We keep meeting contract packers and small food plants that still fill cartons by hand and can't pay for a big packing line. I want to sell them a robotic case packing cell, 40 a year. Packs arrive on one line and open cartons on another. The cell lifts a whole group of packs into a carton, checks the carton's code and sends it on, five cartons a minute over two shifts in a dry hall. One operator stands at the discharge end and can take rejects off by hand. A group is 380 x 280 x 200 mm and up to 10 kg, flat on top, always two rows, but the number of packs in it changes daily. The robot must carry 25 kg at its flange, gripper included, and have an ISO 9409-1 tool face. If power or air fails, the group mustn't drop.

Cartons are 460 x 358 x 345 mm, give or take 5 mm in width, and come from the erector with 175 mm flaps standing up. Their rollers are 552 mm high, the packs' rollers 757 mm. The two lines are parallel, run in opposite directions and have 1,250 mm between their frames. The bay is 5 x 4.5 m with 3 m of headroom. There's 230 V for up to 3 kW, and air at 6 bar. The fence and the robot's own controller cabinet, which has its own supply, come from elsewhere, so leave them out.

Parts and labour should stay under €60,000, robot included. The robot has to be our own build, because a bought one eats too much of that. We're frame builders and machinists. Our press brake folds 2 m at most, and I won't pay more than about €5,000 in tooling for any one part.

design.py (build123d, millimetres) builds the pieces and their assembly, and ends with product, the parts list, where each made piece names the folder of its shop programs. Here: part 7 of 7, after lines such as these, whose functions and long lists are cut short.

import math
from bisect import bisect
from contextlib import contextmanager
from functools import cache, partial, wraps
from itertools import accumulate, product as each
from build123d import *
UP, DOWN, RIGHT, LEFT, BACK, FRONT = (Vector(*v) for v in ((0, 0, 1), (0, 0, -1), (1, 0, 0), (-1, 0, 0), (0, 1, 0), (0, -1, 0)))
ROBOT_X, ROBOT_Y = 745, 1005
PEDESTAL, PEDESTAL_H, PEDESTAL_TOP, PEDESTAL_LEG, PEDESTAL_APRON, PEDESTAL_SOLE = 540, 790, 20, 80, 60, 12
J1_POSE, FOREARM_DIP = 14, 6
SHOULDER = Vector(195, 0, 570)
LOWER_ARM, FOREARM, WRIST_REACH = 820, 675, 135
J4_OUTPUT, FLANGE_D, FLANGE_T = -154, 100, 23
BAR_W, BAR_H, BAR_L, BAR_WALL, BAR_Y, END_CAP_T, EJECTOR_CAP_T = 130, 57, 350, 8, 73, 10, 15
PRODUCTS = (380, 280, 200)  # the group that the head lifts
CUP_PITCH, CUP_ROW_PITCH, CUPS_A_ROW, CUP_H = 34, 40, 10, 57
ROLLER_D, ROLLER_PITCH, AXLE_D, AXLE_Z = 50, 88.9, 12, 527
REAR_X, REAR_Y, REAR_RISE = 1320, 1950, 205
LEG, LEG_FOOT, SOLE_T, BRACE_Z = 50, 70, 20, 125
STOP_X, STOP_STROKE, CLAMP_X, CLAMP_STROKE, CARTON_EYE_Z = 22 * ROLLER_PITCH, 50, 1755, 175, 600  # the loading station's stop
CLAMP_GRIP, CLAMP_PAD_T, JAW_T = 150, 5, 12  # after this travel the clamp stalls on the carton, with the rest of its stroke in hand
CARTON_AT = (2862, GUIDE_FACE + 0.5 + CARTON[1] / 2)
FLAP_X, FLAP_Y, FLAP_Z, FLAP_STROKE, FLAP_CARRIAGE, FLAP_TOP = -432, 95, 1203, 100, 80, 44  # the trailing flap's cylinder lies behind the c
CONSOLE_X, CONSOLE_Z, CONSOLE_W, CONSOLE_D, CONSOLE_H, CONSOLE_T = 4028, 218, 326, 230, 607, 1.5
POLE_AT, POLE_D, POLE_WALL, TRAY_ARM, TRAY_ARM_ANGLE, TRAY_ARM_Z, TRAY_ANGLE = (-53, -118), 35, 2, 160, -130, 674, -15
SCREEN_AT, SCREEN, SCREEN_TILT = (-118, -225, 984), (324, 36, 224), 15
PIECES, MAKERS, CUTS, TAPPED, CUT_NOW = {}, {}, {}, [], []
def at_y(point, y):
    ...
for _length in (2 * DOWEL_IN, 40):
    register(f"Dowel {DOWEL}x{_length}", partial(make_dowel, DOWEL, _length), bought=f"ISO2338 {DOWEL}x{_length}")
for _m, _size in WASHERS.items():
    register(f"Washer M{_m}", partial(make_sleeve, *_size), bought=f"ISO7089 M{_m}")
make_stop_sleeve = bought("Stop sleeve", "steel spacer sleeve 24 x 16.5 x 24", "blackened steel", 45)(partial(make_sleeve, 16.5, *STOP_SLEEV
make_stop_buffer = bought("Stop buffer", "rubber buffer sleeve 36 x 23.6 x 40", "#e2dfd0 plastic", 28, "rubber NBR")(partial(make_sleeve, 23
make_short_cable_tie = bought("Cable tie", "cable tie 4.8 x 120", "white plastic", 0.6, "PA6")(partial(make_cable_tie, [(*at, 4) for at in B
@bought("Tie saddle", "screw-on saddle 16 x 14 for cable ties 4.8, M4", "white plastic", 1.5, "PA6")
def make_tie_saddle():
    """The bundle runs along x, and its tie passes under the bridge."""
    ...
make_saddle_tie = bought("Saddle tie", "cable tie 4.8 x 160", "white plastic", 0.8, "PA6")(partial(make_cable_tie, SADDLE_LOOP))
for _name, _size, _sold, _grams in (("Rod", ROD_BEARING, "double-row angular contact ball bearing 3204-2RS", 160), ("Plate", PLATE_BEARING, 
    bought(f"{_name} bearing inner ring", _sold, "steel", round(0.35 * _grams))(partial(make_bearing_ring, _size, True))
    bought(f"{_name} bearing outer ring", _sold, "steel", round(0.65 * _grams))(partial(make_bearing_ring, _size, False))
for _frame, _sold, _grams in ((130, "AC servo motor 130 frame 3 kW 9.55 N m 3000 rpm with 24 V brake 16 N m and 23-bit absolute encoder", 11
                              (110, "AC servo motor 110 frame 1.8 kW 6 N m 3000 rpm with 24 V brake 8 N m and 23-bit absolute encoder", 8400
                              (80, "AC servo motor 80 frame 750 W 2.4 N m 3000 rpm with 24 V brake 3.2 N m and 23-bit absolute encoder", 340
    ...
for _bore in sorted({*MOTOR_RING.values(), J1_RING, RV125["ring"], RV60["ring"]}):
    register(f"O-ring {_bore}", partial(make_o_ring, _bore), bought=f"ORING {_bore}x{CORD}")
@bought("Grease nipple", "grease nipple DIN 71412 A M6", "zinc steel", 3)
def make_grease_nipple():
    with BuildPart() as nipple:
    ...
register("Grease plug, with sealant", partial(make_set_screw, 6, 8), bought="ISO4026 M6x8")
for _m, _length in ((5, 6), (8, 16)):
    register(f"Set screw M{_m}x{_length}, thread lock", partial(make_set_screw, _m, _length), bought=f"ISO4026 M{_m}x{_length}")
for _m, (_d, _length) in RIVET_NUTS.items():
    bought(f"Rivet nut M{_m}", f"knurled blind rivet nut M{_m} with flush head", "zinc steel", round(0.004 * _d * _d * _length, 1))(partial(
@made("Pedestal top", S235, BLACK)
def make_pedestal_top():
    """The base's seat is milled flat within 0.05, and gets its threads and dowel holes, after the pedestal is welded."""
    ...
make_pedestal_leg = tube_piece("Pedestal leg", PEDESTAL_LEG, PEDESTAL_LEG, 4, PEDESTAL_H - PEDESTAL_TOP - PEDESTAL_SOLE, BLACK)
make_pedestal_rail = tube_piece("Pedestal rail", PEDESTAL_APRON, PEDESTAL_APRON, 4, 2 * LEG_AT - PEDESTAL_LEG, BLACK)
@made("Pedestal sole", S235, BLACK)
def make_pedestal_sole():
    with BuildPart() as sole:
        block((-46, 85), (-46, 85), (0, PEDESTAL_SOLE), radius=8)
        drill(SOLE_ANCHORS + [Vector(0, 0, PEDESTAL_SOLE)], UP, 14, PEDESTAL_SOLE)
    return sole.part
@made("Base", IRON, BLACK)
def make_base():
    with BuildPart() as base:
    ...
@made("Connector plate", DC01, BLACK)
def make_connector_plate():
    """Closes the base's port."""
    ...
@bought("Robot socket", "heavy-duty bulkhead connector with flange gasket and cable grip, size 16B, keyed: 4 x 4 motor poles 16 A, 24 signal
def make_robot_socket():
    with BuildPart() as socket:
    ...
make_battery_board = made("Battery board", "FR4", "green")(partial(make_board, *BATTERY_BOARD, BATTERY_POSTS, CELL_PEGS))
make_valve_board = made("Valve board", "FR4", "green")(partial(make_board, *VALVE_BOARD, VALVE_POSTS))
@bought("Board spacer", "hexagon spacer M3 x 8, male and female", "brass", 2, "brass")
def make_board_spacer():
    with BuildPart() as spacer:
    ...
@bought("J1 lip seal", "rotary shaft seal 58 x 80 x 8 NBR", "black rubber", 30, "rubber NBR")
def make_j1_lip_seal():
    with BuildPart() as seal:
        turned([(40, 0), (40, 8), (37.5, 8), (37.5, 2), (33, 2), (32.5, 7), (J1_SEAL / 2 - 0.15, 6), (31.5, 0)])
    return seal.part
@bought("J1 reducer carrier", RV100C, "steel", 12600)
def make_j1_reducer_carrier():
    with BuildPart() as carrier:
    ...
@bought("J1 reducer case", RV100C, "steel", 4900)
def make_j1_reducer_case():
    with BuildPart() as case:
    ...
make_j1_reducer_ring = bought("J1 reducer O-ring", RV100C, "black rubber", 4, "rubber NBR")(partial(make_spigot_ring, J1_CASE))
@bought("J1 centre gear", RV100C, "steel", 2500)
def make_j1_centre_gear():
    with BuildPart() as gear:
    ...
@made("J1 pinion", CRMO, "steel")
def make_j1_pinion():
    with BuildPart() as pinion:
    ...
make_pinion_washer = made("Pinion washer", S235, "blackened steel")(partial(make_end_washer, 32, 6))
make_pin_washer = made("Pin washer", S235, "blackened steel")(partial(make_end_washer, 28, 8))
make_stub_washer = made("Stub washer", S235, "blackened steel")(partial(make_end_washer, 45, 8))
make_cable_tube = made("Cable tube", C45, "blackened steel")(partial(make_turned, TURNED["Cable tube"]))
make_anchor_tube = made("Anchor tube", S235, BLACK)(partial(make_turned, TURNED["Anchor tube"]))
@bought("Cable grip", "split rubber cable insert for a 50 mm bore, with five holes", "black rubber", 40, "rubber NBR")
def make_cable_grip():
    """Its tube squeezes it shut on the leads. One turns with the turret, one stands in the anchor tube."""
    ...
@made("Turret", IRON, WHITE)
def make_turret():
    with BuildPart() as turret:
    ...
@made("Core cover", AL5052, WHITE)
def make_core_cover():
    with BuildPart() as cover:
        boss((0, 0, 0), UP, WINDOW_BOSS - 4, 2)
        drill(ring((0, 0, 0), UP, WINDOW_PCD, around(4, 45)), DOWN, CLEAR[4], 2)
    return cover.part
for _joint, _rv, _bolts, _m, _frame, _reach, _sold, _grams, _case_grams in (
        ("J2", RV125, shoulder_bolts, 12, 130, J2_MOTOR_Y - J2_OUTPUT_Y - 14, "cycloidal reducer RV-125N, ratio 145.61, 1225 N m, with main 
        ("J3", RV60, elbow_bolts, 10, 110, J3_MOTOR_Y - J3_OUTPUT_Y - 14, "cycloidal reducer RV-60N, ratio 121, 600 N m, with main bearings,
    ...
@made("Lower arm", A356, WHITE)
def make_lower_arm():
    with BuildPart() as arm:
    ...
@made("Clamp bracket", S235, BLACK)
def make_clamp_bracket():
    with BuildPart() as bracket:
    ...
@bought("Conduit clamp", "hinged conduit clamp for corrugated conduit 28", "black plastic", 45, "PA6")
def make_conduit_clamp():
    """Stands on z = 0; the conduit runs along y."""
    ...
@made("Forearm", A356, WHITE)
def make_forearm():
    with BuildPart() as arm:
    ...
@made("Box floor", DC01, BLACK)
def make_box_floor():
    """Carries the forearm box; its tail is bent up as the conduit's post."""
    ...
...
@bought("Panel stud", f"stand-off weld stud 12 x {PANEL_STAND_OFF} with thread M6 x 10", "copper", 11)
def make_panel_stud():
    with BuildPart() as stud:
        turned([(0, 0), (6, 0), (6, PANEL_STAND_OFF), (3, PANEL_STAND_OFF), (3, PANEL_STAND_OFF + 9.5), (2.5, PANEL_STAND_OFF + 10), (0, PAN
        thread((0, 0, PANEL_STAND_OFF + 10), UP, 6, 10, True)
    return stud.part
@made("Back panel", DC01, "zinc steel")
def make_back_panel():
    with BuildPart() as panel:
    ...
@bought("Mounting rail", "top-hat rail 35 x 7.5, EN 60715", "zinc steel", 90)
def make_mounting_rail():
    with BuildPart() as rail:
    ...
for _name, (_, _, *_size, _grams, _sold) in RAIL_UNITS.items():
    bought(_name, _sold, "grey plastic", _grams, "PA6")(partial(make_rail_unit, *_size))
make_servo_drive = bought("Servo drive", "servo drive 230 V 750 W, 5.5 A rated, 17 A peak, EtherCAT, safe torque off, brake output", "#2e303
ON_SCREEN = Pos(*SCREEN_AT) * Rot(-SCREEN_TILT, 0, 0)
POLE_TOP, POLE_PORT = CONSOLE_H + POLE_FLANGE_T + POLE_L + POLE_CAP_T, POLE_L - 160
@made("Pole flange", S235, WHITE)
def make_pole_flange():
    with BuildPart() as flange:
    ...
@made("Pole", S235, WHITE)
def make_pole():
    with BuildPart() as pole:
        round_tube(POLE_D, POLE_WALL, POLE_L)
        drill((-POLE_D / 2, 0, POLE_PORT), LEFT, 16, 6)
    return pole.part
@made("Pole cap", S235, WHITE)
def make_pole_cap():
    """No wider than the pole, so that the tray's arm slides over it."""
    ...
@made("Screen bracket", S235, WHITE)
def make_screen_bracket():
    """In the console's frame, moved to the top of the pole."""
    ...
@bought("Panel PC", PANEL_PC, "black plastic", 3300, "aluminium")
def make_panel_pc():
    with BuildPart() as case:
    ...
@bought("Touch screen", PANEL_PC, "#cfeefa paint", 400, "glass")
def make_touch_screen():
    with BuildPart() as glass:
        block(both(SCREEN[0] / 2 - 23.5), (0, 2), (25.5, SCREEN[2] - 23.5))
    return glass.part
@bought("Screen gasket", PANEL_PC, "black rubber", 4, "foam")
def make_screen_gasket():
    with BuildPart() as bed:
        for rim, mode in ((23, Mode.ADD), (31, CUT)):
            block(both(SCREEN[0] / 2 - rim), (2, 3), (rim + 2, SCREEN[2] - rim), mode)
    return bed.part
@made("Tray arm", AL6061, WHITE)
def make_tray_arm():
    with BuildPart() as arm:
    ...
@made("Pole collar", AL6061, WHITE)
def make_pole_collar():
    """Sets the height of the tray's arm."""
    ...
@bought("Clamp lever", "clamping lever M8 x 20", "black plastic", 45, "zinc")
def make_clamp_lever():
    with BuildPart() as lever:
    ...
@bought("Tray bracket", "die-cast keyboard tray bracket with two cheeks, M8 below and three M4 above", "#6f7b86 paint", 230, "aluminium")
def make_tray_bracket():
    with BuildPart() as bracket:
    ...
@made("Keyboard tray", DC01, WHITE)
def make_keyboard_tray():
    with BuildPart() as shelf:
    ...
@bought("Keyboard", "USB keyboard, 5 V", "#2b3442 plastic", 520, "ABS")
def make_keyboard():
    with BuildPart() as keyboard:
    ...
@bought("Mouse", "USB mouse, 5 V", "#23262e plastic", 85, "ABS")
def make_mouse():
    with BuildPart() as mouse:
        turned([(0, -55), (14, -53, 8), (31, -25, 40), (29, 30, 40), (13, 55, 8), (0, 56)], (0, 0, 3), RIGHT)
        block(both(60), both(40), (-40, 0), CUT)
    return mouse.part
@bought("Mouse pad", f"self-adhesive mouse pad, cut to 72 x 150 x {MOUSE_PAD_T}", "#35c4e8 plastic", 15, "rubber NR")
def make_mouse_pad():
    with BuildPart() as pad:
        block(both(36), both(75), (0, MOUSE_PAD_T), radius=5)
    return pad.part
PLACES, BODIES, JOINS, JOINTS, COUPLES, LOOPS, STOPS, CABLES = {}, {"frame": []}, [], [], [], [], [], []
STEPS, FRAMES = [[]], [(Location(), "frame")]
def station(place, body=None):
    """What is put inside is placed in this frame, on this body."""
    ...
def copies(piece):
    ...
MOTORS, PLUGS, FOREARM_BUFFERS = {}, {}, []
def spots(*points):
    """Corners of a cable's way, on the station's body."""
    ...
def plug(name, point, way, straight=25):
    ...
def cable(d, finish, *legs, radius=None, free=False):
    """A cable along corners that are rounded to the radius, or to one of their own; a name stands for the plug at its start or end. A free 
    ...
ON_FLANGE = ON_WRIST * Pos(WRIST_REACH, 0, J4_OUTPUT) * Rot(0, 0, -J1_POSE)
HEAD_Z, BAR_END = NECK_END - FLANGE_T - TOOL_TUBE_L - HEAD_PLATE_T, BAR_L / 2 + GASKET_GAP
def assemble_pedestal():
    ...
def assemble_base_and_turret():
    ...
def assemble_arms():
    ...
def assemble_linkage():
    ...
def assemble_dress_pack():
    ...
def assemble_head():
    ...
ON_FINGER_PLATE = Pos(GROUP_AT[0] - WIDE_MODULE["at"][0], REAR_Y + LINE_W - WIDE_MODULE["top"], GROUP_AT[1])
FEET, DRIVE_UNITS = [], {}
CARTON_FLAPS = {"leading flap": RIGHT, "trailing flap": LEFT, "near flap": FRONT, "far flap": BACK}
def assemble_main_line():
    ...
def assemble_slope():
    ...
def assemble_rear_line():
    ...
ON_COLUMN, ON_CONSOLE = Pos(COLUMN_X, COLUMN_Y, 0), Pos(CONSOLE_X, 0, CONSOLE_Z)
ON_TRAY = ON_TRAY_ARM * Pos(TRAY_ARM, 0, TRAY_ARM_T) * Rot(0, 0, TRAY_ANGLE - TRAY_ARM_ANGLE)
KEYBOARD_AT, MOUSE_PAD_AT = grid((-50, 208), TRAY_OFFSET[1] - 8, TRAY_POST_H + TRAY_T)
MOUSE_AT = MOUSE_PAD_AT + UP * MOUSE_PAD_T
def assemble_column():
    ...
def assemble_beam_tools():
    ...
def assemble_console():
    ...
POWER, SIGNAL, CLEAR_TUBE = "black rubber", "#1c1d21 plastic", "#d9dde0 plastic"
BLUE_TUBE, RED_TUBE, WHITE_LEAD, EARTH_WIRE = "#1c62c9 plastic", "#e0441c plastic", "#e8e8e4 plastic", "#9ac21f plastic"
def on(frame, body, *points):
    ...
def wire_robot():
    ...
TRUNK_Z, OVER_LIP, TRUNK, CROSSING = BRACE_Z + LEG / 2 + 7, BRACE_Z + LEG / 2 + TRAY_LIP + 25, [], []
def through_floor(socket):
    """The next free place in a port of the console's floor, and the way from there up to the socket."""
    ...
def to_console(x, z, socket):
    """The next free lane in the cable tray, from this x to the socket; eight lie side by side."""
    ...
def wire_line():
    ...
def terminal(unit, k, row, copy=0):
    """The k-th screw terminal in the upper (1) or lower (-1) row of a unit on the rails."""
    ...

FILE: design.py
def wire_console():
    lanes = []

    def link(d, a, b, finish=POWER):
        """From one terminal to another, in front of the units."""
        lanes.append(y := -140 - 4 * (len(lanes) % 4) if min(a.Y, b.Y) > -135 else -185)
        cable(d, finish, spots(a, at_y(a, y), at_y(b, y), b), radius=3.5 * d)

    with station(ON_CONSOLE):
        port, mains, switch = CABLE_PORTS[0], terminal("Mains terminals", 0, -1), MAIN_SWITCH_AT + LEFT * 55
        cable(11, POWER, spots((-620, 560, 7 - CONSOLE_Z), (-85, 480, 7 - CONSOLE_Z), (-85, 300, -25), (-85, 90, -25), (-85, -15, -58), port + DOWN * 58, port + UP * 40, (-147, -90, 85), (-147, -90, mains.Z), mains))
        for end, z in ((terminal("Mains terminals", 5, 1), 5), (terminal("Circuit breaker", 1, 1), -5)):
            cable(6, POWER, spots(end, at_y(end, -150), switch + Vector(-35, 0, z), switch + UP * z), radius=20)
        top = lambda x: Vector(x, PANEL_Y - 135, DRIVES_Z + 65)
        for d, a, b in ((6, ("Circuit breaker", 1, -1), ("Contactor", 2, 1)), (6, ("Contactor", 2, -1), ("Contactor", 2, 1, 1)), (6, ("Contactor", 4, -1, 1), ("Motor terminals", 0, 1)),
                        (5, ("Circuit breaker", 4, -1), ("Power supply", 4, -1)), (5, ("Power supply", 6, 1), ("Fuse terminals", 0, 1)),
                        (4, ("Fuse terminals", 1, 1), ("PLC", 4, 1)), (4, ("Fuse terminals", 2, 1), ("Safety relay", 0, 1)), (4, ("Fuse terminals", 5, 1), ("Signal terminals", 0, 1)),
                        (4, ("Safety relay", 0, 1), ("Contactor", 0, -1)), (4, ("Safety relay", 2, 1), ("Contactor", 6, -1, 1)), (4, ("Safety relay", 0, -1), ("PLC", 20, 1)), (4, ("Safety relay", 2, -1), ("Signal terminals", 4, 1)),
                        (8, ("PLC", 22, -1), ("Signal terminals", 2, 1)), (6, ("PLC", 24, 1), ("Motor terminals", 4, -1))):
            link(d, terminal(*a), terminal(*b))
        for k, finish in enumerate((RED_TUBE, SIGNAL)):
            fan, fuse = FAN_AT + Vector(14, 4 * k, -40), terminal("Fuse terminals", 3 + k, 1)
            cable(2, finish, spots(fan, fan + DOWN * 60, at_y(fuse, fan.Y), fuse))
        for k, x in enumerate(SERVO_DRIVES_X):
            link(5, terminal("Contactor", k, -1, 1), top(x + 14))
            link(4, terminal("PLC", 5 * k, -1), top(x - 14), "#3f9b45 plastic")
            link(4, terminal("Safety relay", 1, -1), top(x), "#f2c40a plastic")  # safe torque off
        for k, name, way in ((7, "panel", [(128, -130, 410), (152, -60, 290), (140, -30, 170)]), (5, "body", [(-150, -180, 400)]), (4, "door", [(-110, -170, 250), (-130, -200, 245)])):
            earth = terminal("Mains terminals", k, -1)
            cable(4, EARTH_WIRE, spots(earth, at_y(earth, -130), *way), f"{name} earth", radius=14)
        plug("earth bar", terminal("Mains terminals", 6, -1), FRONT)
        plug("robot link", terminal("Signal terminals", 3, 1), FRONT)
        for button, end in zip(BUTTONS_AT, (terminal("Safety relay", 1, 1), terminal("Safety relay", 2, 1), terminal("PLC", 18, 1))):
            cable(4, SIGNAL, spots(button + DOWN * 42, button + DOWN * 56, (button.X - 40, -172, CONSOLE_H - 58), at_y(end, -172), end), radius=13)
        hole, end = Vector(POLE_AT[0] - POLE_D / 2, POLE_AT[1], CONSOLE_H + POLE_FLANGE_T + POLE_PORT), terminal("PLC", 8, 1)
        cable(6, SIGNAL, on(ON_CONSOLE * ON_SCREEN, "frame", (0, SCREEN[1], 30), (0, SCREEN[1] + 35, 30)), spots(hole + LEFT * 35, hole + RIGHT * (POLE_D / 2), POLE_FOOT + DOWN * 40, (-70, -165, 520), at_y(end, -165), end), radius=20)
    port, inside = through_floor("earth bar")
    cable(4, EARTH_WIRE, "frame earth", spots((port.X, LEG + 15, OVER_LIP), (port.X, port.Y, OVER_LIP)), inside, radius=14)
    x = CONSOLE_X - 680
    cable(8, SIGNAL, spots((x, 620, 5), (x, 400, 5), (x, TRAY_Y[1] + 70, OVER_LIP)), to_console(x, OVER_LIP, "robot link"))
    for x, start in ((-10, KEYBOARD_AT + Vector(110, 68, 10)), (2, MOUSE_AT + Vector(0, 55, 4))):
        cable(4, WHITE_LEAD, on(ON_TRAY, "frame", start, start + Vector(0, 14, 4), start + Vector(-10, 20, 50)), on(ON_CONSOLE * ON_SCREEN, "frame", (x, 18, -60), (x, 18, 0)), radius=30)


# axis: rated and peak at the joint, speed, brake
RATINGS = {"J1": (880, 2400, 136, True), "J2": (1180, 3000, 123, True), "J3": (580, 1500, 148, True), "J4": (80, 175, 222, True), "lift": (3500, 7000, 160, True),
           "traverse": (700, 1800, 400, False), "grouping": (700, 1800, 400, False), "spreader": (300, 800, 250, False), **dict.fromkeys(("flap", "carton stop", "carton clamp"), (250, 290, 400, False))}
PAYLOAD = 25
ESTIMATED_GRAMS = 1000000
# The cups' middle over the belt table and in the carton; at HOVER the products pass 55 mm above the parked spreader
PICK = (ON_FINGER_PLATE.position.X + FINGER_AT[0] + 20 + PRODUCTS[0] / 2, REAR_Y + LANE_Y, REAR_RISE + AXLE_Z + ROLLER_D / 2 + TABLE_BELT_T + PRODUCTS[2])
LOAD, HOVER = (LOAD_X, CARTON_AT[1], AXLE_Z + ROLLER_D / 2 + 6 + PRODUCTS[2]), 1550
PADDLES_IN = {"traverse": -60, "spreader": 55, "flap": 0} | dict.fromkeys(CARTON_FLAPS, 0)
PADDLES_DOWN, FLAPS_HELD = -136, {"traverse": 18, "spreader": -32, "flap": -FLAP_STROKE} | dict(zip(CARTON_FLAPS, (13.5, 13.5, 12, 12)))


def cups_at(x, y, z):
    """The arm's joint angles that bring the middle of the cups to this point, with the bars along the flow."""
    out = math.hypot(x - ROBOT_X, y - ROBOT_Y) - SHOULDER.X - WRIST_REACH
    up = z + CUP_H + BAR_H - HEAD_Z - J4_OUTPUT - SHOULDER.Z - PEDESTAL_H
    span = math.hypot(out, up)
    lean = math.atan2(out, up) - math.acos((LOWER_ARM ** 2 + span ** 2 - FOREARM ** 2) / (2 * LOWER_ARM * span))
    dip = math.atan2(LOWER_ARM * math.cos(lean) - up, out - LOWER_ARM * math.sin(lean))
    swing = math.degrees(math.atan2(y - ROBOT_Y, x - ROBOT_X)) - J1_POSE
    return {axis: round(angle, 1) for axis, angle in (("J1", swing), ("J2", math.degrees(lean)), ("J3", math.degrees(dip - lean) - FOREARM_DIP), ("J4", -swing))}


def carton_at(x):
    """The carton's travel to this place, and the turn of the rollers under it; the outfeed's drive faces the other way."""
    turn = round(math.degrees((x - CARTON_AT[0]) / (ROLLER_D / 2)))
    return {"carton": x - CARTON_AT[0], "infeed drive": turn, "outfeed drive": -turn}


if __name__ == "__main__":
    assemble_pedestal()
    assemble_base_and_turret()
    assemble_arms()
    assemble_linkage()
    assemble_dress_pack()
    assemble_head()
    assemble_main_line()
    assemble_column()
    assemble_beam_tools()
    assemble_slope()
    assemble_rear_line()
    assemble_console()
    wire_robot()
    wire_line()
    wire_console()

    assembly = Compound(children=[
        *copies("Pedestal top"),  # Pedestal top
        *copies("Anchor tube"),  # Anchor tube
        *copies("Pedestal leg"),  # Pedestal leg
        *copies("Pedestal rail"),  # Pedestal rail
        *copies("Pedestal sole"),  # Pedestal sole
        *copies("Base"),  # Base
        *copies("Cap screw M16x45, thread lock"),  # Cap screw M16x45, thread lock
        *copies("Dowel 8x40"),  # Dowel 8x40
        *copies("Stop sleeve"),  # Stop sleeve
        *copies("Cap screw M16x50, thread lock"),  # Cap screw M16x50, thread lock
        *copies("Stop buffer"),  # Stop buffer
        *copies("Dowel 8x20"),  # Dowel 8x20
        *copies("Connector plate"),  # Connector plate
        *copies("Rivet nut M4"),  # Rivet nut M4
        *copies("Robot socket"),  # Robot socket
        *copies("Cap screw M4x16, thread lock"),  # Cap screw M4x16, thread lock
        *copies("Board spacer"),  # Board spacer
        *copies("Battery board"),  # Battery board
        *copies("Cap screw M3x6, thread lock"),  # Cap screw M3x6, thread lock
        *copies("Cap screw M5x12, thread lock"),  # Cap screw M5x12, thread lock
        *copies("J1 lip seal"),  # J1 lip seal
        *copies("O-ring 185"),  # O-ring 185
        *copies("J1 reducer carrier"),  # J1 reducer carrier
        *copies("J1 reducer O-ring"),  # J1 reducer O-ring
        *copies("J1 reducer case"),  # J1 reducer case
        *copies("J1 centre gear"),  # J1 centre gear
        *copies("Cap screw M10x80, thread lock"),  # Cap screw M10x80, thread lock
        *copies("Turret"),  # Turret
        *copies("Cap screw M10x70, thread lock"),  # Cap screw M10x70, thread lock
        *copies("Cable tube"),  # Cable tube
        *copies("Cable grip"),  # Cable grip
        *copies("Core cover"),  # Core cover
        *copies("Button screw M4x8"),  # Button screw M4x8
        *copies("Grease nipple"),  # Grease nipple
        *copies("Grease plug, with sealant"),  # Grease plug, with sealant
        *copies("O-ring 116"),  # O-ring 116
        *copies("Servo 130 stator"),  # Servo 130 stator
        *copies("Servo 130 rotor"),  # Servo 130 rotor
        *copies("Servo 130 brake"),  # Servo 130 brake
        *copies("Servo 130 encoder"),  # Servo 130 encoder
        *copies("J1 pinion"),  # J1 pinion
        *copies("Pinion washer"),  # Pinion washer
        *copies("Button screw M6x16, thread lock"),  # Button screw M6x16, thread lock
        *copies("Cap screw M8x25, thread lock"),  # Cap screw M8x25, thread lock
        *copies("J2 reducer case"),  # J2 reducer case
        *copies("J2 reducer O-ring"),  # J2 reducer O-ring
        *copies("J2 reducer output"),  # J2 reducer output
        *copies("Cap screw M10x35, thread lock"),  # Cap screw M10x35, thread lock
        *copies("J2 input gear"),  # J2 input gear
        *copies("Cap screw M6x25, thread lock"),  # Cap screw M6x25, thread lock
        *copies("Lower arm"),  # Lower arm
        *copies("O-ring 160"),  # O-ring 160
        *copies("Washer M12"),  # Washer M12
        *copies("Cap screw M12x55, thread lock"),  # Cap screw M12x55, thread lock
        *copies("Forearm"),  # Forearm
        *copies("J3 reducer case"),  # J3 reducer case
        *copies("J3 reducer O-ring"),  # J3 reducer O-ring
        *copies("J3 reducer output"),  # J3 reducer output
        *copies("O-ring 101"),  # O-ring 101
        *copies("Servo 110 stator"),  # Servo 110 stator
        *copies("Servo 110 rotor"),  # Servo 110 rotor
        *copies("Servo 110 brake"),  # Servo 110 brake
        *copies("Servo 110 encoder"),  # Servo 110 encoder
        *copies("J3 input gear"),  # J3 input gear
        *copies("Elbow stub"),  # Elbow stub
        *copies("Wrist"),  # Wrist
        *copies("Wrist shaft"),  # Wrist shaft
        *copies("Wrist spacer"),  # Wrist spacer
        *copies("Wrist bearing outer ring"),  # Wrist bearing outer ring
        *copies("Wrist bearing inner ring"),  # Wrist bearing inner ring
        *copies("Stub washer"),  # Stub washer
        *copies("Button screw M8x16, thread lock"),  # Button screw M8x16, thread lock
        *copies("Wrist shim"),  # Wrist shim
        *copies("Wrist cap"),  # Wrist cap
        *copies("J4 reducer case"),  # J4 reducer case
        *copies("J4 reducer output"),  # J4 reducer output
        *copies("Servo 80 stator"),  # Servo 80 stator
        *copies("Servo 80 rotor"),  # Servo 80 rotor
        *copies("Servo 80 brake"),  # Servo 80 brake
        *copies("Servo 80 encoder"),  # Servo 80 encoder
        *copies("J4 wave generator"),  # J4 wave generator
        *copies("Cap screw M5x25, thread lock"),  # Cap screw M5x25, thread lock
        *copies("Cap screw M5x20, thread lock"),  # Cap screw M5x20, thread lock
        *copies("Cap screw M6x20, thread lock"),  # Cap screw M6x20, thread lock
        *copies("Wrist rod pin"),  # Wrist rod pin
        *copies("Cap screw M6x16, thread lock"),  # Cap screw M6x16, thread lock
        *copies("Upper rod"),  # Upper rod
        *copies("Rod bearing outer ring"),  # Rod bearing outer ring
        *copies("Rod bearing inner ring"),  # Rod bearing inner ring
        *copies("Long rod pin"),  # Long rod pin
        *copies("Pin washer"),  # Pin washer
        *copies("Eye cap"),  # Eye cap
        *copies("Rear rod"),  # Rear rod
        *copies("Rod pin"),  # Rod pin
        *copies("Rod bracket"),  # Rod bracket
        *copies("Cap screw M6x35, thread lock"),  # Cap screw M6x35, thread lock
        *copies("Conduit plate"),  # Conduit plate
        *copies("Conduit fitting"),  # Conduit fitting
        *copies("Conduit nut"),  # Conduit nut
        *copies("Cap screw M8x35, thread lock"),  # Cap screw M8x35, thread lock
        *copies("Elbow plate"),  # Elbow plate
        *copies("Plate bearing outer ring"),  # Plate bearing outer ring
        *copies("Plate bearing inner ring"),  # Plate bearing inner ring
        *copies("Plate cap"),  # Plate cap
        *copies("Clamp bracket"),  # Clamp bracket
        *copies("Conduit clamp"),  # Conduit clamp
        *copies("Cap screw M5x40, thread lock"),  # Cap screw M5x40, thread lock
        *copies("Bracket spacer"),  # Bracket spacer
        *copies("Cap screw M6x55, thread lock"),  # Cap screw M6x55, thread lock
        *copies("Box floor"),  # Box floor
        *copies("Button screw M6x12, thread lock"),  # Button screw M6x12, thread lock
        *copies("Cap screw M5x45, thread lock"),  # Cap screw M5x45, thread lock
        *copies("Nut M5"),  # Nut M5
        *copies("Valve board"),  # Valve board
        *copies("Vacuum valve"),  # Vacuum valve
        *copies("Cap screw M4x40, thread lock"),  # Cap screw M4x40, thread lock
        *copies("Vacuum switch"),  # Vacuum switch
        *copies("Button screw M4x12"),  # Button screw M4x12
        *copies("Box grommet"),  # Box grommet
        *copies("Box cover"),  # Box cover
        *copies("Tool flange"),  # Tool flange
        *copies("Tool tube"),  # Tool tube
        *copies("Tool adaptor"),  # Tool adaptor
        *copies("Head plate"),  # Head plate
        *copies("Cap screw M8x22, thread lock"),  # Cap screw M8x22, thread lock
        *copies("Air splitter"),  # Air splitter
        *copies("Suction bar"),  # Suction bar
        *copies("Bar gasket"),  # Bar gasket
        *copies("Blind cap"),  # Blind cap
        *copies("Ejector cap"),  # Ejector cap
        *copies("Nozzle fitting"),  # Nozzle fitting
        *copies("Vacuum ejector"),  # Vacuum ejector
        *copies("Air inlet"),  # Air inlet
        *copies("Cap screw M5x16, thread lock"),  # Cap screw M5x16, thread lock
        *copies("Suction cup"),  # Suction cup
        *copies("Infeed near side"),  # Infeed near side
        *copies("Cross tie"),  # Cross tie
        *copies("Infeed far side"),  # Infeed far side
        *copies("End plate"),  # End plate
        *copies("Loading near side"),  # Loading near side
        *copies("Loading far side"),  # Loading far side
        *copies("Hex bolt M8x25, thread lock"),  # Hex bolt M8x25, thread lock
        *copies("Nut M8"),  # Nut M8
        *copies("Outfeed near side"),  # Outfeed near side
        *copies("Outfeed far side"),  # Outfeed far side
        *copies("Reader backing"),  # Reader backing
        *copies("Stay backing"),  # Stay backing
        *copies("Cylinder plate"),  # Cylinder plate
        *copies("Infeed chain floor"),  # Infeed chain floor
        *copies("Outfeed chain floor"),  # Outfeed chain floor
        *copies("Motor plate"),  # Motor plate
        *copies("Shroud cheek"),  # Shroud cheek
        *copies("Drive shroud"),  # Drive shroud
        *copies("Main leg"),  # Main leg
        *copies("Leg sole"),  # Leg sole
        *copies("Stub leg"),  # Stub leg
        *copies("Infeed brace"),  # Infeed brace
        *copies("Far brace"),  # Far brace
        *copies("Near brace"),  # Near brace
        *copies("Leg rail"),  # Leg rail
        *copies("Prop rail"),  # Prop rail
        *copies("Prop leg"),  # Prop leg
        *copies("Short cable tray"),  # Short cable tray
        *copies("Long cable tray"),  # Long cable tray
        *copies("Console post"),  # Console post
        *copies("Earth stud"),  # Earth stud
        *copies("Earth lock washer"),  # Earth lock washer
        *copies("Earth lug"),  # Earth lug
        *copies("Nut M4"),  # Nut M4
        *copies("Rivet nut M6"),  # Rivet nut M6
        *copies("Post plug"),  # Post plug
        *copies("Levelling foot"),  # Levelling foot
        *copies("Lock nut M16"),  # Lock nut M16
        *copies("Arm rest"),  # Arm rest
        *copies("Hex bolt M6x16, thread lock"),  # Hex bolt M6x16, thread lock
        *copies("Reader arm"),  # Reader arm
        *copies("Reader post"),  # Reader post
        *copies("Cap screw M8x60, thread lock"),  # Cap screw M8x60, thread lock
        *copies("Corner bracket"),  # Corner bracket
        *copies("Profile cap"),  # Profile cap
        *copies("Code reader"),  # Code reader
        *copies("Grommet 36"),  # Grommet 36
        *copies("Field terminals"),  # Field terminals
        *copies("Terminal box"),  # Terminal box
        *copies("Grommet 34"),  # Grommet 34
        *copies("Filter regulator"),  # Filter regulator
        *copies("Flap valve"),  # Flap valve
        *copies("Dump valve"),  # Dump valve
        *copies("Station valves"),  # Station valves
        *copies("Stop cylinder"),  # Stop cylinder
        *copies("Stop ram"),  # Stop ram
        *copies("Carton bar"),  # Carton bar
        *copies("Cap screw M6x60, thread lock"),  # Cap screw M6x60, thread lock
        *copies("Cap screw M6x50, thread lock"),  # Cap screw M6x50, thread lock
        *copies("Driven roller axle"),  # Driven roller axle
        *copies("Driven roller"),  # Driven roller
        *copies("Hex bolt M8x16, thread lock"),  # Hex bolt M8x16, thread lock
        *copies("Gearmotor"),  # Gearmotor
        *copies("Gearmotor shaft"),  # Gearmotor shaft
        *copies("Drive sprocket"),  # Drive sprocket
        *copies("Set screw M5x6, thread lock"),  # Set screw M5x6, thread lock
        *copies("Drive chain"),  # Drive chain
        *copies("Roller chain"),  # Roller chain
        *copies("Drive lid"),  # Drive lid
        *copies("Clamp cylinder"),  # Clamp cylinder
        *copies("Clamp ram"),  # Clamp ram
        *copies("Clamp pad"),  # Clamp pad
        *copies("Low guard spacer"),  # Low guard spacer
        *copies("Infeed guard"),  # Infeed guard
        *copies("Low guard end"),  # Low guard end
        *copies("Cap screw M6x30, thread lock"),  # Cap screw M6x30, thread lock
        *copies("Loading guard"),  # Loading guard
        *copies("Carton jaw"),  # Carton jaw
        *copies("Guide post"),  # Guide post
        *copies("Hex bolt M8x20, thread lock"),  # Hex bolt M8x20, thread lock
        *copies("Guide spacer"),  # Guide spacer
        *copies("Near guide rail"),  # Near guide rail
        *copies("Guide liner"),  # Guide liner
        *copies("Cap screw M6x75, thread lock"),  # Cap screw M6x75, thread lock
        *copies("Far guide rail"),  # Far guide rail
        *copies("Photo-eye"),  # Photo-eye
        *copies("Cap screw M3x16, thread lock"),  # Cap screw M3x16, thread lock
        *copies("High guard spacer"),  # High guard spacer
        *copies("Outfeed guard"),  # Outfeed guard
        *copies("High guard end"),  # High guard end
        *copies("Short sensor post"),  # Short sensor post
        *copies("Sensor housing"),  # Sensor housing
        *copies("Housing back"),  # Housing back
        *copies("Carton"),  # Carton
        *copies("Carton end flap"),  # Carton end flap
        *copies("Carton side flap"),  # Carton side flap
        *copies("Column"),  # Column
        *copies("Rail bar"),  # Rail bar
        *copies("Column stay"),  # Column stay
        *copies("Stay gusset"),  # Stay gusset
        *copies("Stay foot"),  # Stay foot
        *copies("Column top"),  # Column top
        *copies("Column sole"),  # Column sole
        *copies("Chain anchor"),  # Chain anchor
        *copies("Lift rail"),  # Lift rail
        *copies("Lift block"),  # Lift block
        *copies("Support shim"),  # Support shim
        *copies("Lift screw"),  # Lift screw
        *copies("Lift nut"),  # Lift nut
        *copies("Nut bracket"),  # Nut bracket
        *copies("Screw support"),  # Screw support
        *copies("Lift buffer"),  # Lift buffer
        *copies("Lift coupling"),  # Lift coupling
        *copies("Limit switch"),  # Limit switch
        *copies("Lift gearbox"),  # Lift gearbox
        *copies("Lift gearbox output"),  # Lift gearbox output
        *copies("Lift gearbox input"),  # Lift gearbox input
        *copies("Lift carriage"),  # Lift carriage
        *copies("Beam plate"),  # Beam plate
        *copies("Beam tube"),  # Beam tube
        *copies("Hex bolt M10x20, thread lock"),  # Hex bolt M10x20, thread lock
        *copies("Wide module base"),  # Wide module base
        *copies("Wide module end"),  # Wide module end
        *copies("Wide module head"),  # Wide module head
        *copies("Wide module screw"),  # Wide module screw
        *copies("Wide module carriage"),  # Wide module carriage
        *copies("Servo 60 stator"),  # Servo 60 stator
        *copies("Servo 60 rotor"),  # Servo 60 rotor
        *copies("Servo 60 encoder"),  # Servo 60 encoder
        *copies("Flap bracket"),  # Flap bracket
        *copies("Left chain mount"),  # Left chain mount
        *copies("Home switch"),  # Home switch
        *copies("Cap screw M3x12, thread lock"),  # Cap screw M3x12, thread lock
        *copies("Flap cylinder"),  # Flap cylinder
        *copies("Flap carriage"),  # Flap carriage
        *copies("Flap paddle"),  # Flap paddle
        *copies("Spreader bracket"),  # Spreader bracket
        *copies("Slim module base"),  # Slim module base
        *copies("Slim module end"),  # Slim module end
        *copies("Slim module head"),  # Slim module head
        *copies("Slim module screw"),  # Slim module screw
        *copies("Slim module carriage"),  # Slim module carriage
        *copies("Servo 40 stator"),  # Servo 40 stator
        *copies("Servo 40 rotor"),  # Servo 40 rotor
        *copies("Servo 40 encoder"),  # Servo 40 encoder
        *copies("Spreader paddle"),  # Spreader paddle
        *copies("Cap screw M3x8, thread lock"),  # Cap screw M3x8, thread lock
        *copies("Near spreader paddle"),  # Near spreader paddle
        *copies("Right chain mount"),  # Right chain mount
        *copies("Right drag chain run"),  # Right drag chain run
        *copies("Right drag chain loop"),  # Right drag chain loop
        *copies("Left drag chain run"),  # Left drag chain run
        *copies("Left drag chain loop"),  # Left drag chain loop
        *copies("Low slope leg"),  # Low slope leg
        *copies("Slope rail"),  # Slope rail
        *copies("Slope sole"),  # Slope sole
        *copies("High slope leg"),  # High slope leg
        *copies("Slope side"),  # Slope side
        *copies("Slope end plate"),  # Slope end plate
        *copies("Slope gusset"),  # Slope gusset
        *copies("Slope stretcher"),  # Slope stretcher
        *copies("Stretcher plate"),  # Stretcher plate
        *copies("Washer M6"),  # Washer M6
        *copies("Gravity roller axle"),  # Gravity roller axle
        *copies("Gravity roller"),  # Gravity roller
        *copies("End bar"),  # End bar
        *copies("Bar plug"),  # Bar plug
        *copies("Table near side"),  # Table near side
        *copies("Table far side"),  # Table far side
        *copies("Tail plate"),  # Tail plate
        *copies("Rear near side"),  # Rear near side
        *copies("Rear far side"),  # Rear far side
        *copies("Rear chain floor"),  # Rear chain floor
        *copies("Rear leg"),  # Rear leg
        *copies("Rear brace"),  # Rear brace
        *copies("Slider bed"),  # Slider bed
        *copies("Table apron"),  # Table apron
        *copies("Slide stand"),  # Slide stand
        *copies("Bed skin"),  # Bed skin
        *copies("Take-up bolt"),  # Take-up bolt
        *copies("Belt roller axle"),  # Belt roller axle
        *copies("Belt roller"),  # Belt roller
        *copies("Washer M8"),  # Washer M8
        *copies("Table belt"),  # Table belt
        *copies("Rear guard"),  # Rear guard
        *copies("Gap guard"),  # Gap guard
        *copies("Table guard"),  # Table guard
        *copies("Rivet nut M3"),  # Rivet nut M3
        *copies("Light barrier"),  # Light barrier
        *copies("Long sensor post"),  # Long sensor post
        *copies("Table wall"),  # Table wall
        *copies("Lane packing"),  # Lane packing
        *copies("Near lane guide"),  # Near lane guide
        *copies("Lane bush"),  # Lane bush
        *copies("Far lane guide"),  # Far lane guide
        *copies("Finger plate"),  # Finger plate
        *copies("Stop finger"),  # Stop finger
        *copies("Finger plug"),  # Finger plug
        *copies("Stop plate"),  # Stop plate
        *copies("Cable duct"),  # Cable duct
        *copies("Cabinet body"),  # Cabinet body
        *copies("Cabinet floor"),  # Cabinet floor
        *copies("Cabinet hood"),  # Cabinet hood
        *copies("Hood plate"),  # Hood plate
        *copies("Panel stud"),  # Panel stud
        *copies("Door frame"),  # Door frame
        *copies("Hinge body leaf"),  # Hinge body leaf
        *copies("Grommet 26"),  # Grommet 26
        *copies("Pole"),  # Pole
        *copies("Pole flange"),  # Pole flange
        *copies("Pole cap"),  # Pole cap
        *copies("Pole collar"),  # Pole collar
        *copies("Clamp lever"),  # Clamp lever
        *copies("Tray arm"),  # Tray arm

        *copies("Set screw M8x16, thread lock"),  # Set screw M8x16, thread lock
        *copies("Screen bracket"),  # Screen bracket
        *copies("Back panel"),  # Back panel
        *copies("Nut M6"),  # Nut M6
        *copies("Filter grille"),  # Filter grille
        *copies("Multi-cable gland"),  # Multi-cable gland
        *copies("Cable gland"),  # Cable gland
        *copies("Gland nut"),  # Gland nut
        *copies("Mounting rail"),  # Mounting rail
        *copies("Mains terminals"),  # Mains terminals
        *copies("Circuit breaker"),  # Circuit breaker
        *copies("Power supply"),  # Power supply
        *copies("Contactor"),  # Contactor
        *copies("Motor terminals"),  # Motor terminals
        *copies("Fuse terminals"),  # Fuse terminals
        *copies("PLC"),  # PLC
        *copies("Safety relay"),  # Safety relay
        *copies("Signal terminals"),  # Signal terminals
        *copies("Cabinet fan"),  # Cabinet fan
        *copies("Button screw M4x35"),  # Button screw M4x35
        *copies("Servo drive"),  # Servo drive
        *copies("Stop collar"),  # Stop collar
        *copies("Emergency stop button"),  # Emergency stop button
        *copies("Panel nut"),  # Panel nut
        *copies("Reset button"),  # Reset button
        *copies("Start button"),  # Start button
        *copies("Switch plate"),  # Switch plate
        *copies("Main switch"),  # Main switch
        *copies("Door gasket"),  # Door gasket
        *copies("Door lock"),  # Door lock
        *copies("Lock knob"),  # Lock knob
        *copies("Lock hook"),  # Lock hook
        *copies("Cabinet door"),  # Cabinet door
        *copies("Hinge door leaf"),  # Hinge door leaf
        *copies("Door keeper"),  # Door keeper
        *copies("Door button"),  # Door button
        *copies("Hinge pin"),  # Hinge pin
        *copies("Panel PC"),  # Panel PC
        *copies("Screen gasket"),  # Screen gasket
        *copies("Touch screen"),  # Touch screen
        *copies("Tray bracket"),  # Tray bracket
        *copies("Cap screw M8x45, thread lock"),  # Cap screw M8x45, thread lock
        *copies("Keyboard tray"),  # Keyboard tray
        *copies("Keyboard"),  # Keyboard
        *copies("Mouse pad"),  # Mouse pad
        *copies("Mouse"),  # Mouse
        *copies("Tie saddle"),  # Tie saddle
        *copies("Saddle tie"),  # Saddle tie
        *copies("Stem tie"),  # Stem tie
        *copies("Cable tie"),  # Cable tie
        *copies("Profile tie"),  # Profile tie
    ])

    product = {
        "name": "Robotic case packing cell",
        "yearly": 40,

        "pieces": {name: PIECES[name] for name in PLACES},
        "bodies": BODIES, "joins": JOINS, "joints": JOINTS, "loops": LOOPS, "couples": COUPLES, "stops": STOPS,
        "drives": [{"joint": axis, "by": MOTORS[axis], "rated": rated, "peak": peak, "speed": speed, "brake": brake} for axis, (rated, peak, speed, brake) in RATINGS.items()]
        + [{"joint": axis, "by": unit, "rated": 15, "peak": 25, "speed": 600} for axis, unit in DRIVE_UNITS.items()],
        "tools": [{"on": "Tool flange-1", "at": list((ON_FLANGE * Pos(0, 0, -FLANGE_T)).position), "payload_kg": PAYLOAD}],
        # Rails: 230 V 20 A by the mains lead, main switch and residual current breaker; through two contactors in series to the servo drives and the motor terminals.
        # Earth: from the mains terminals to a stud each on back panel, cabinet, door and main frame; from there to column and rear frame; and to every motor in its own cable.
        # 24 V 10 A from the power supply, through the fuse terminals, to PLC, safety relay, fan, and the signal terminals for sensors, brake and valves.
        # The panel PC takes 24 V and Ethernet from the PLC. Air at 6 bar comes by the filter regulator and the dump valve to the flap valve and the station valves.
        # Lift (750 W, 17 A peak, brake), traverse and grouping (400 W), spreader (100 W): a servo drive each, by its power and its encoder cable.
        # Three gear motors (200 W): each has its own built-on inverter, with 230 V from a 4 A fuse and its run signals from the PLC in one cable.
        # Lift limit switches, reed switches, the carton's eye and the four valves: the field box and its multi-core cable.
        # The stop button opens the safety relay. That drops both contactors, the drives' safe torque off and the dump valve, which vents all three cylinders,
        # and by the link cable it stops the robot's own cabinet. The reset button and the contactors' mirror contacts lie in its reset loop.
        # The fence and light curtain round the arm belong to the site
        # Arm: 400 V for J1 to J4, 24 V for their brakes and the valve board, encoders and air come in at the base's socket from that cabinet, which is left out.
        # J1 and J2 have their own cables through the hollow reducer; J3, J4, valve board and air run in the conduit. The battery board backs the encoders with 3.6 V.
        # Vacuum: the arm's air line, the normally open valve, the splitter, each ejector cap's gallery and two ejectors, which draw through the bar's chamber and its 30 cups.
        # Without power the valve stays open, and without air the ejectors' non-return valves let none in, but cups that miss a pack leak on, so the group can drop. To let go, the valve board shuts it and opens the blow-off.
        # The blow-off valve is a 2/2 with no exhaust, so at rest its line is a dead end. The vacuum switch reads the chambers through it; the arm moves off only when it reports a grip.
        "cables": CABLES,
        "order": STEPS[0],
        "show": [{"move": move, "seconds": seconds} for seconds, move in (
            (1.2, cups_at(*PICK[:2], HOVER) | carton_at(2550) | {"rear drive": 700, "grouping": 40}),
            (0.4, cups_at(*PICK[:2], 1200) | carton_at(2447) | {"grouping": 0}),
            (0.4, cups_at(*PICK) | carton_at(2344)),
            (0.3, cups_at(*PICK[:2], 1200) | carton_at(2267)),
            (0.4, cups_at(*PICK[:2], HOVER) | carton_at(2164)),
            (1.8, cups_at(*LOAD[:2], HOVER) | carton_at(LOAD_X - 15) | PADDLES_IN),
            (0.15, {"carton stop": STOP_STROKE}),
            (0.85, carton_at(LOAD_X) | {"carton clamp": CLAMP_GRIP, "lift": PADDLES_DOWN}),
            (0.4, cups_at(*LOAD[:2], 1300) | FLAPS_HELD),
            *((0.25, cups_at(*LOAD[:2], z)) for z in (1120, 940, LOAD[2], 940, 1120)),
            (0.4, cups_at(*LOAD[:2], 1300) | PADDLES_IN | {"carton clamp": 0}),
            (0.85, cups_at(*LOAD[:2], HOVER) | {"lift": 0, "carton stop": 0}),
            (0.6, dict.fromkeys(("J1", "J2", "J3", "J4", "traverse", "spreader"), 0) | carton_at(LOAD_X + 155)))],
        "tolerances": {"together": [["Base", "Pedestal top"]]},
        "spec": {"grams": ESTIMATED_GRAMS, "volts": 230, "watts": 3000},
        "stands": False,
        "mounted": [f"Pedestal sole-{k + 1}" for k in range(4)] + FEET}
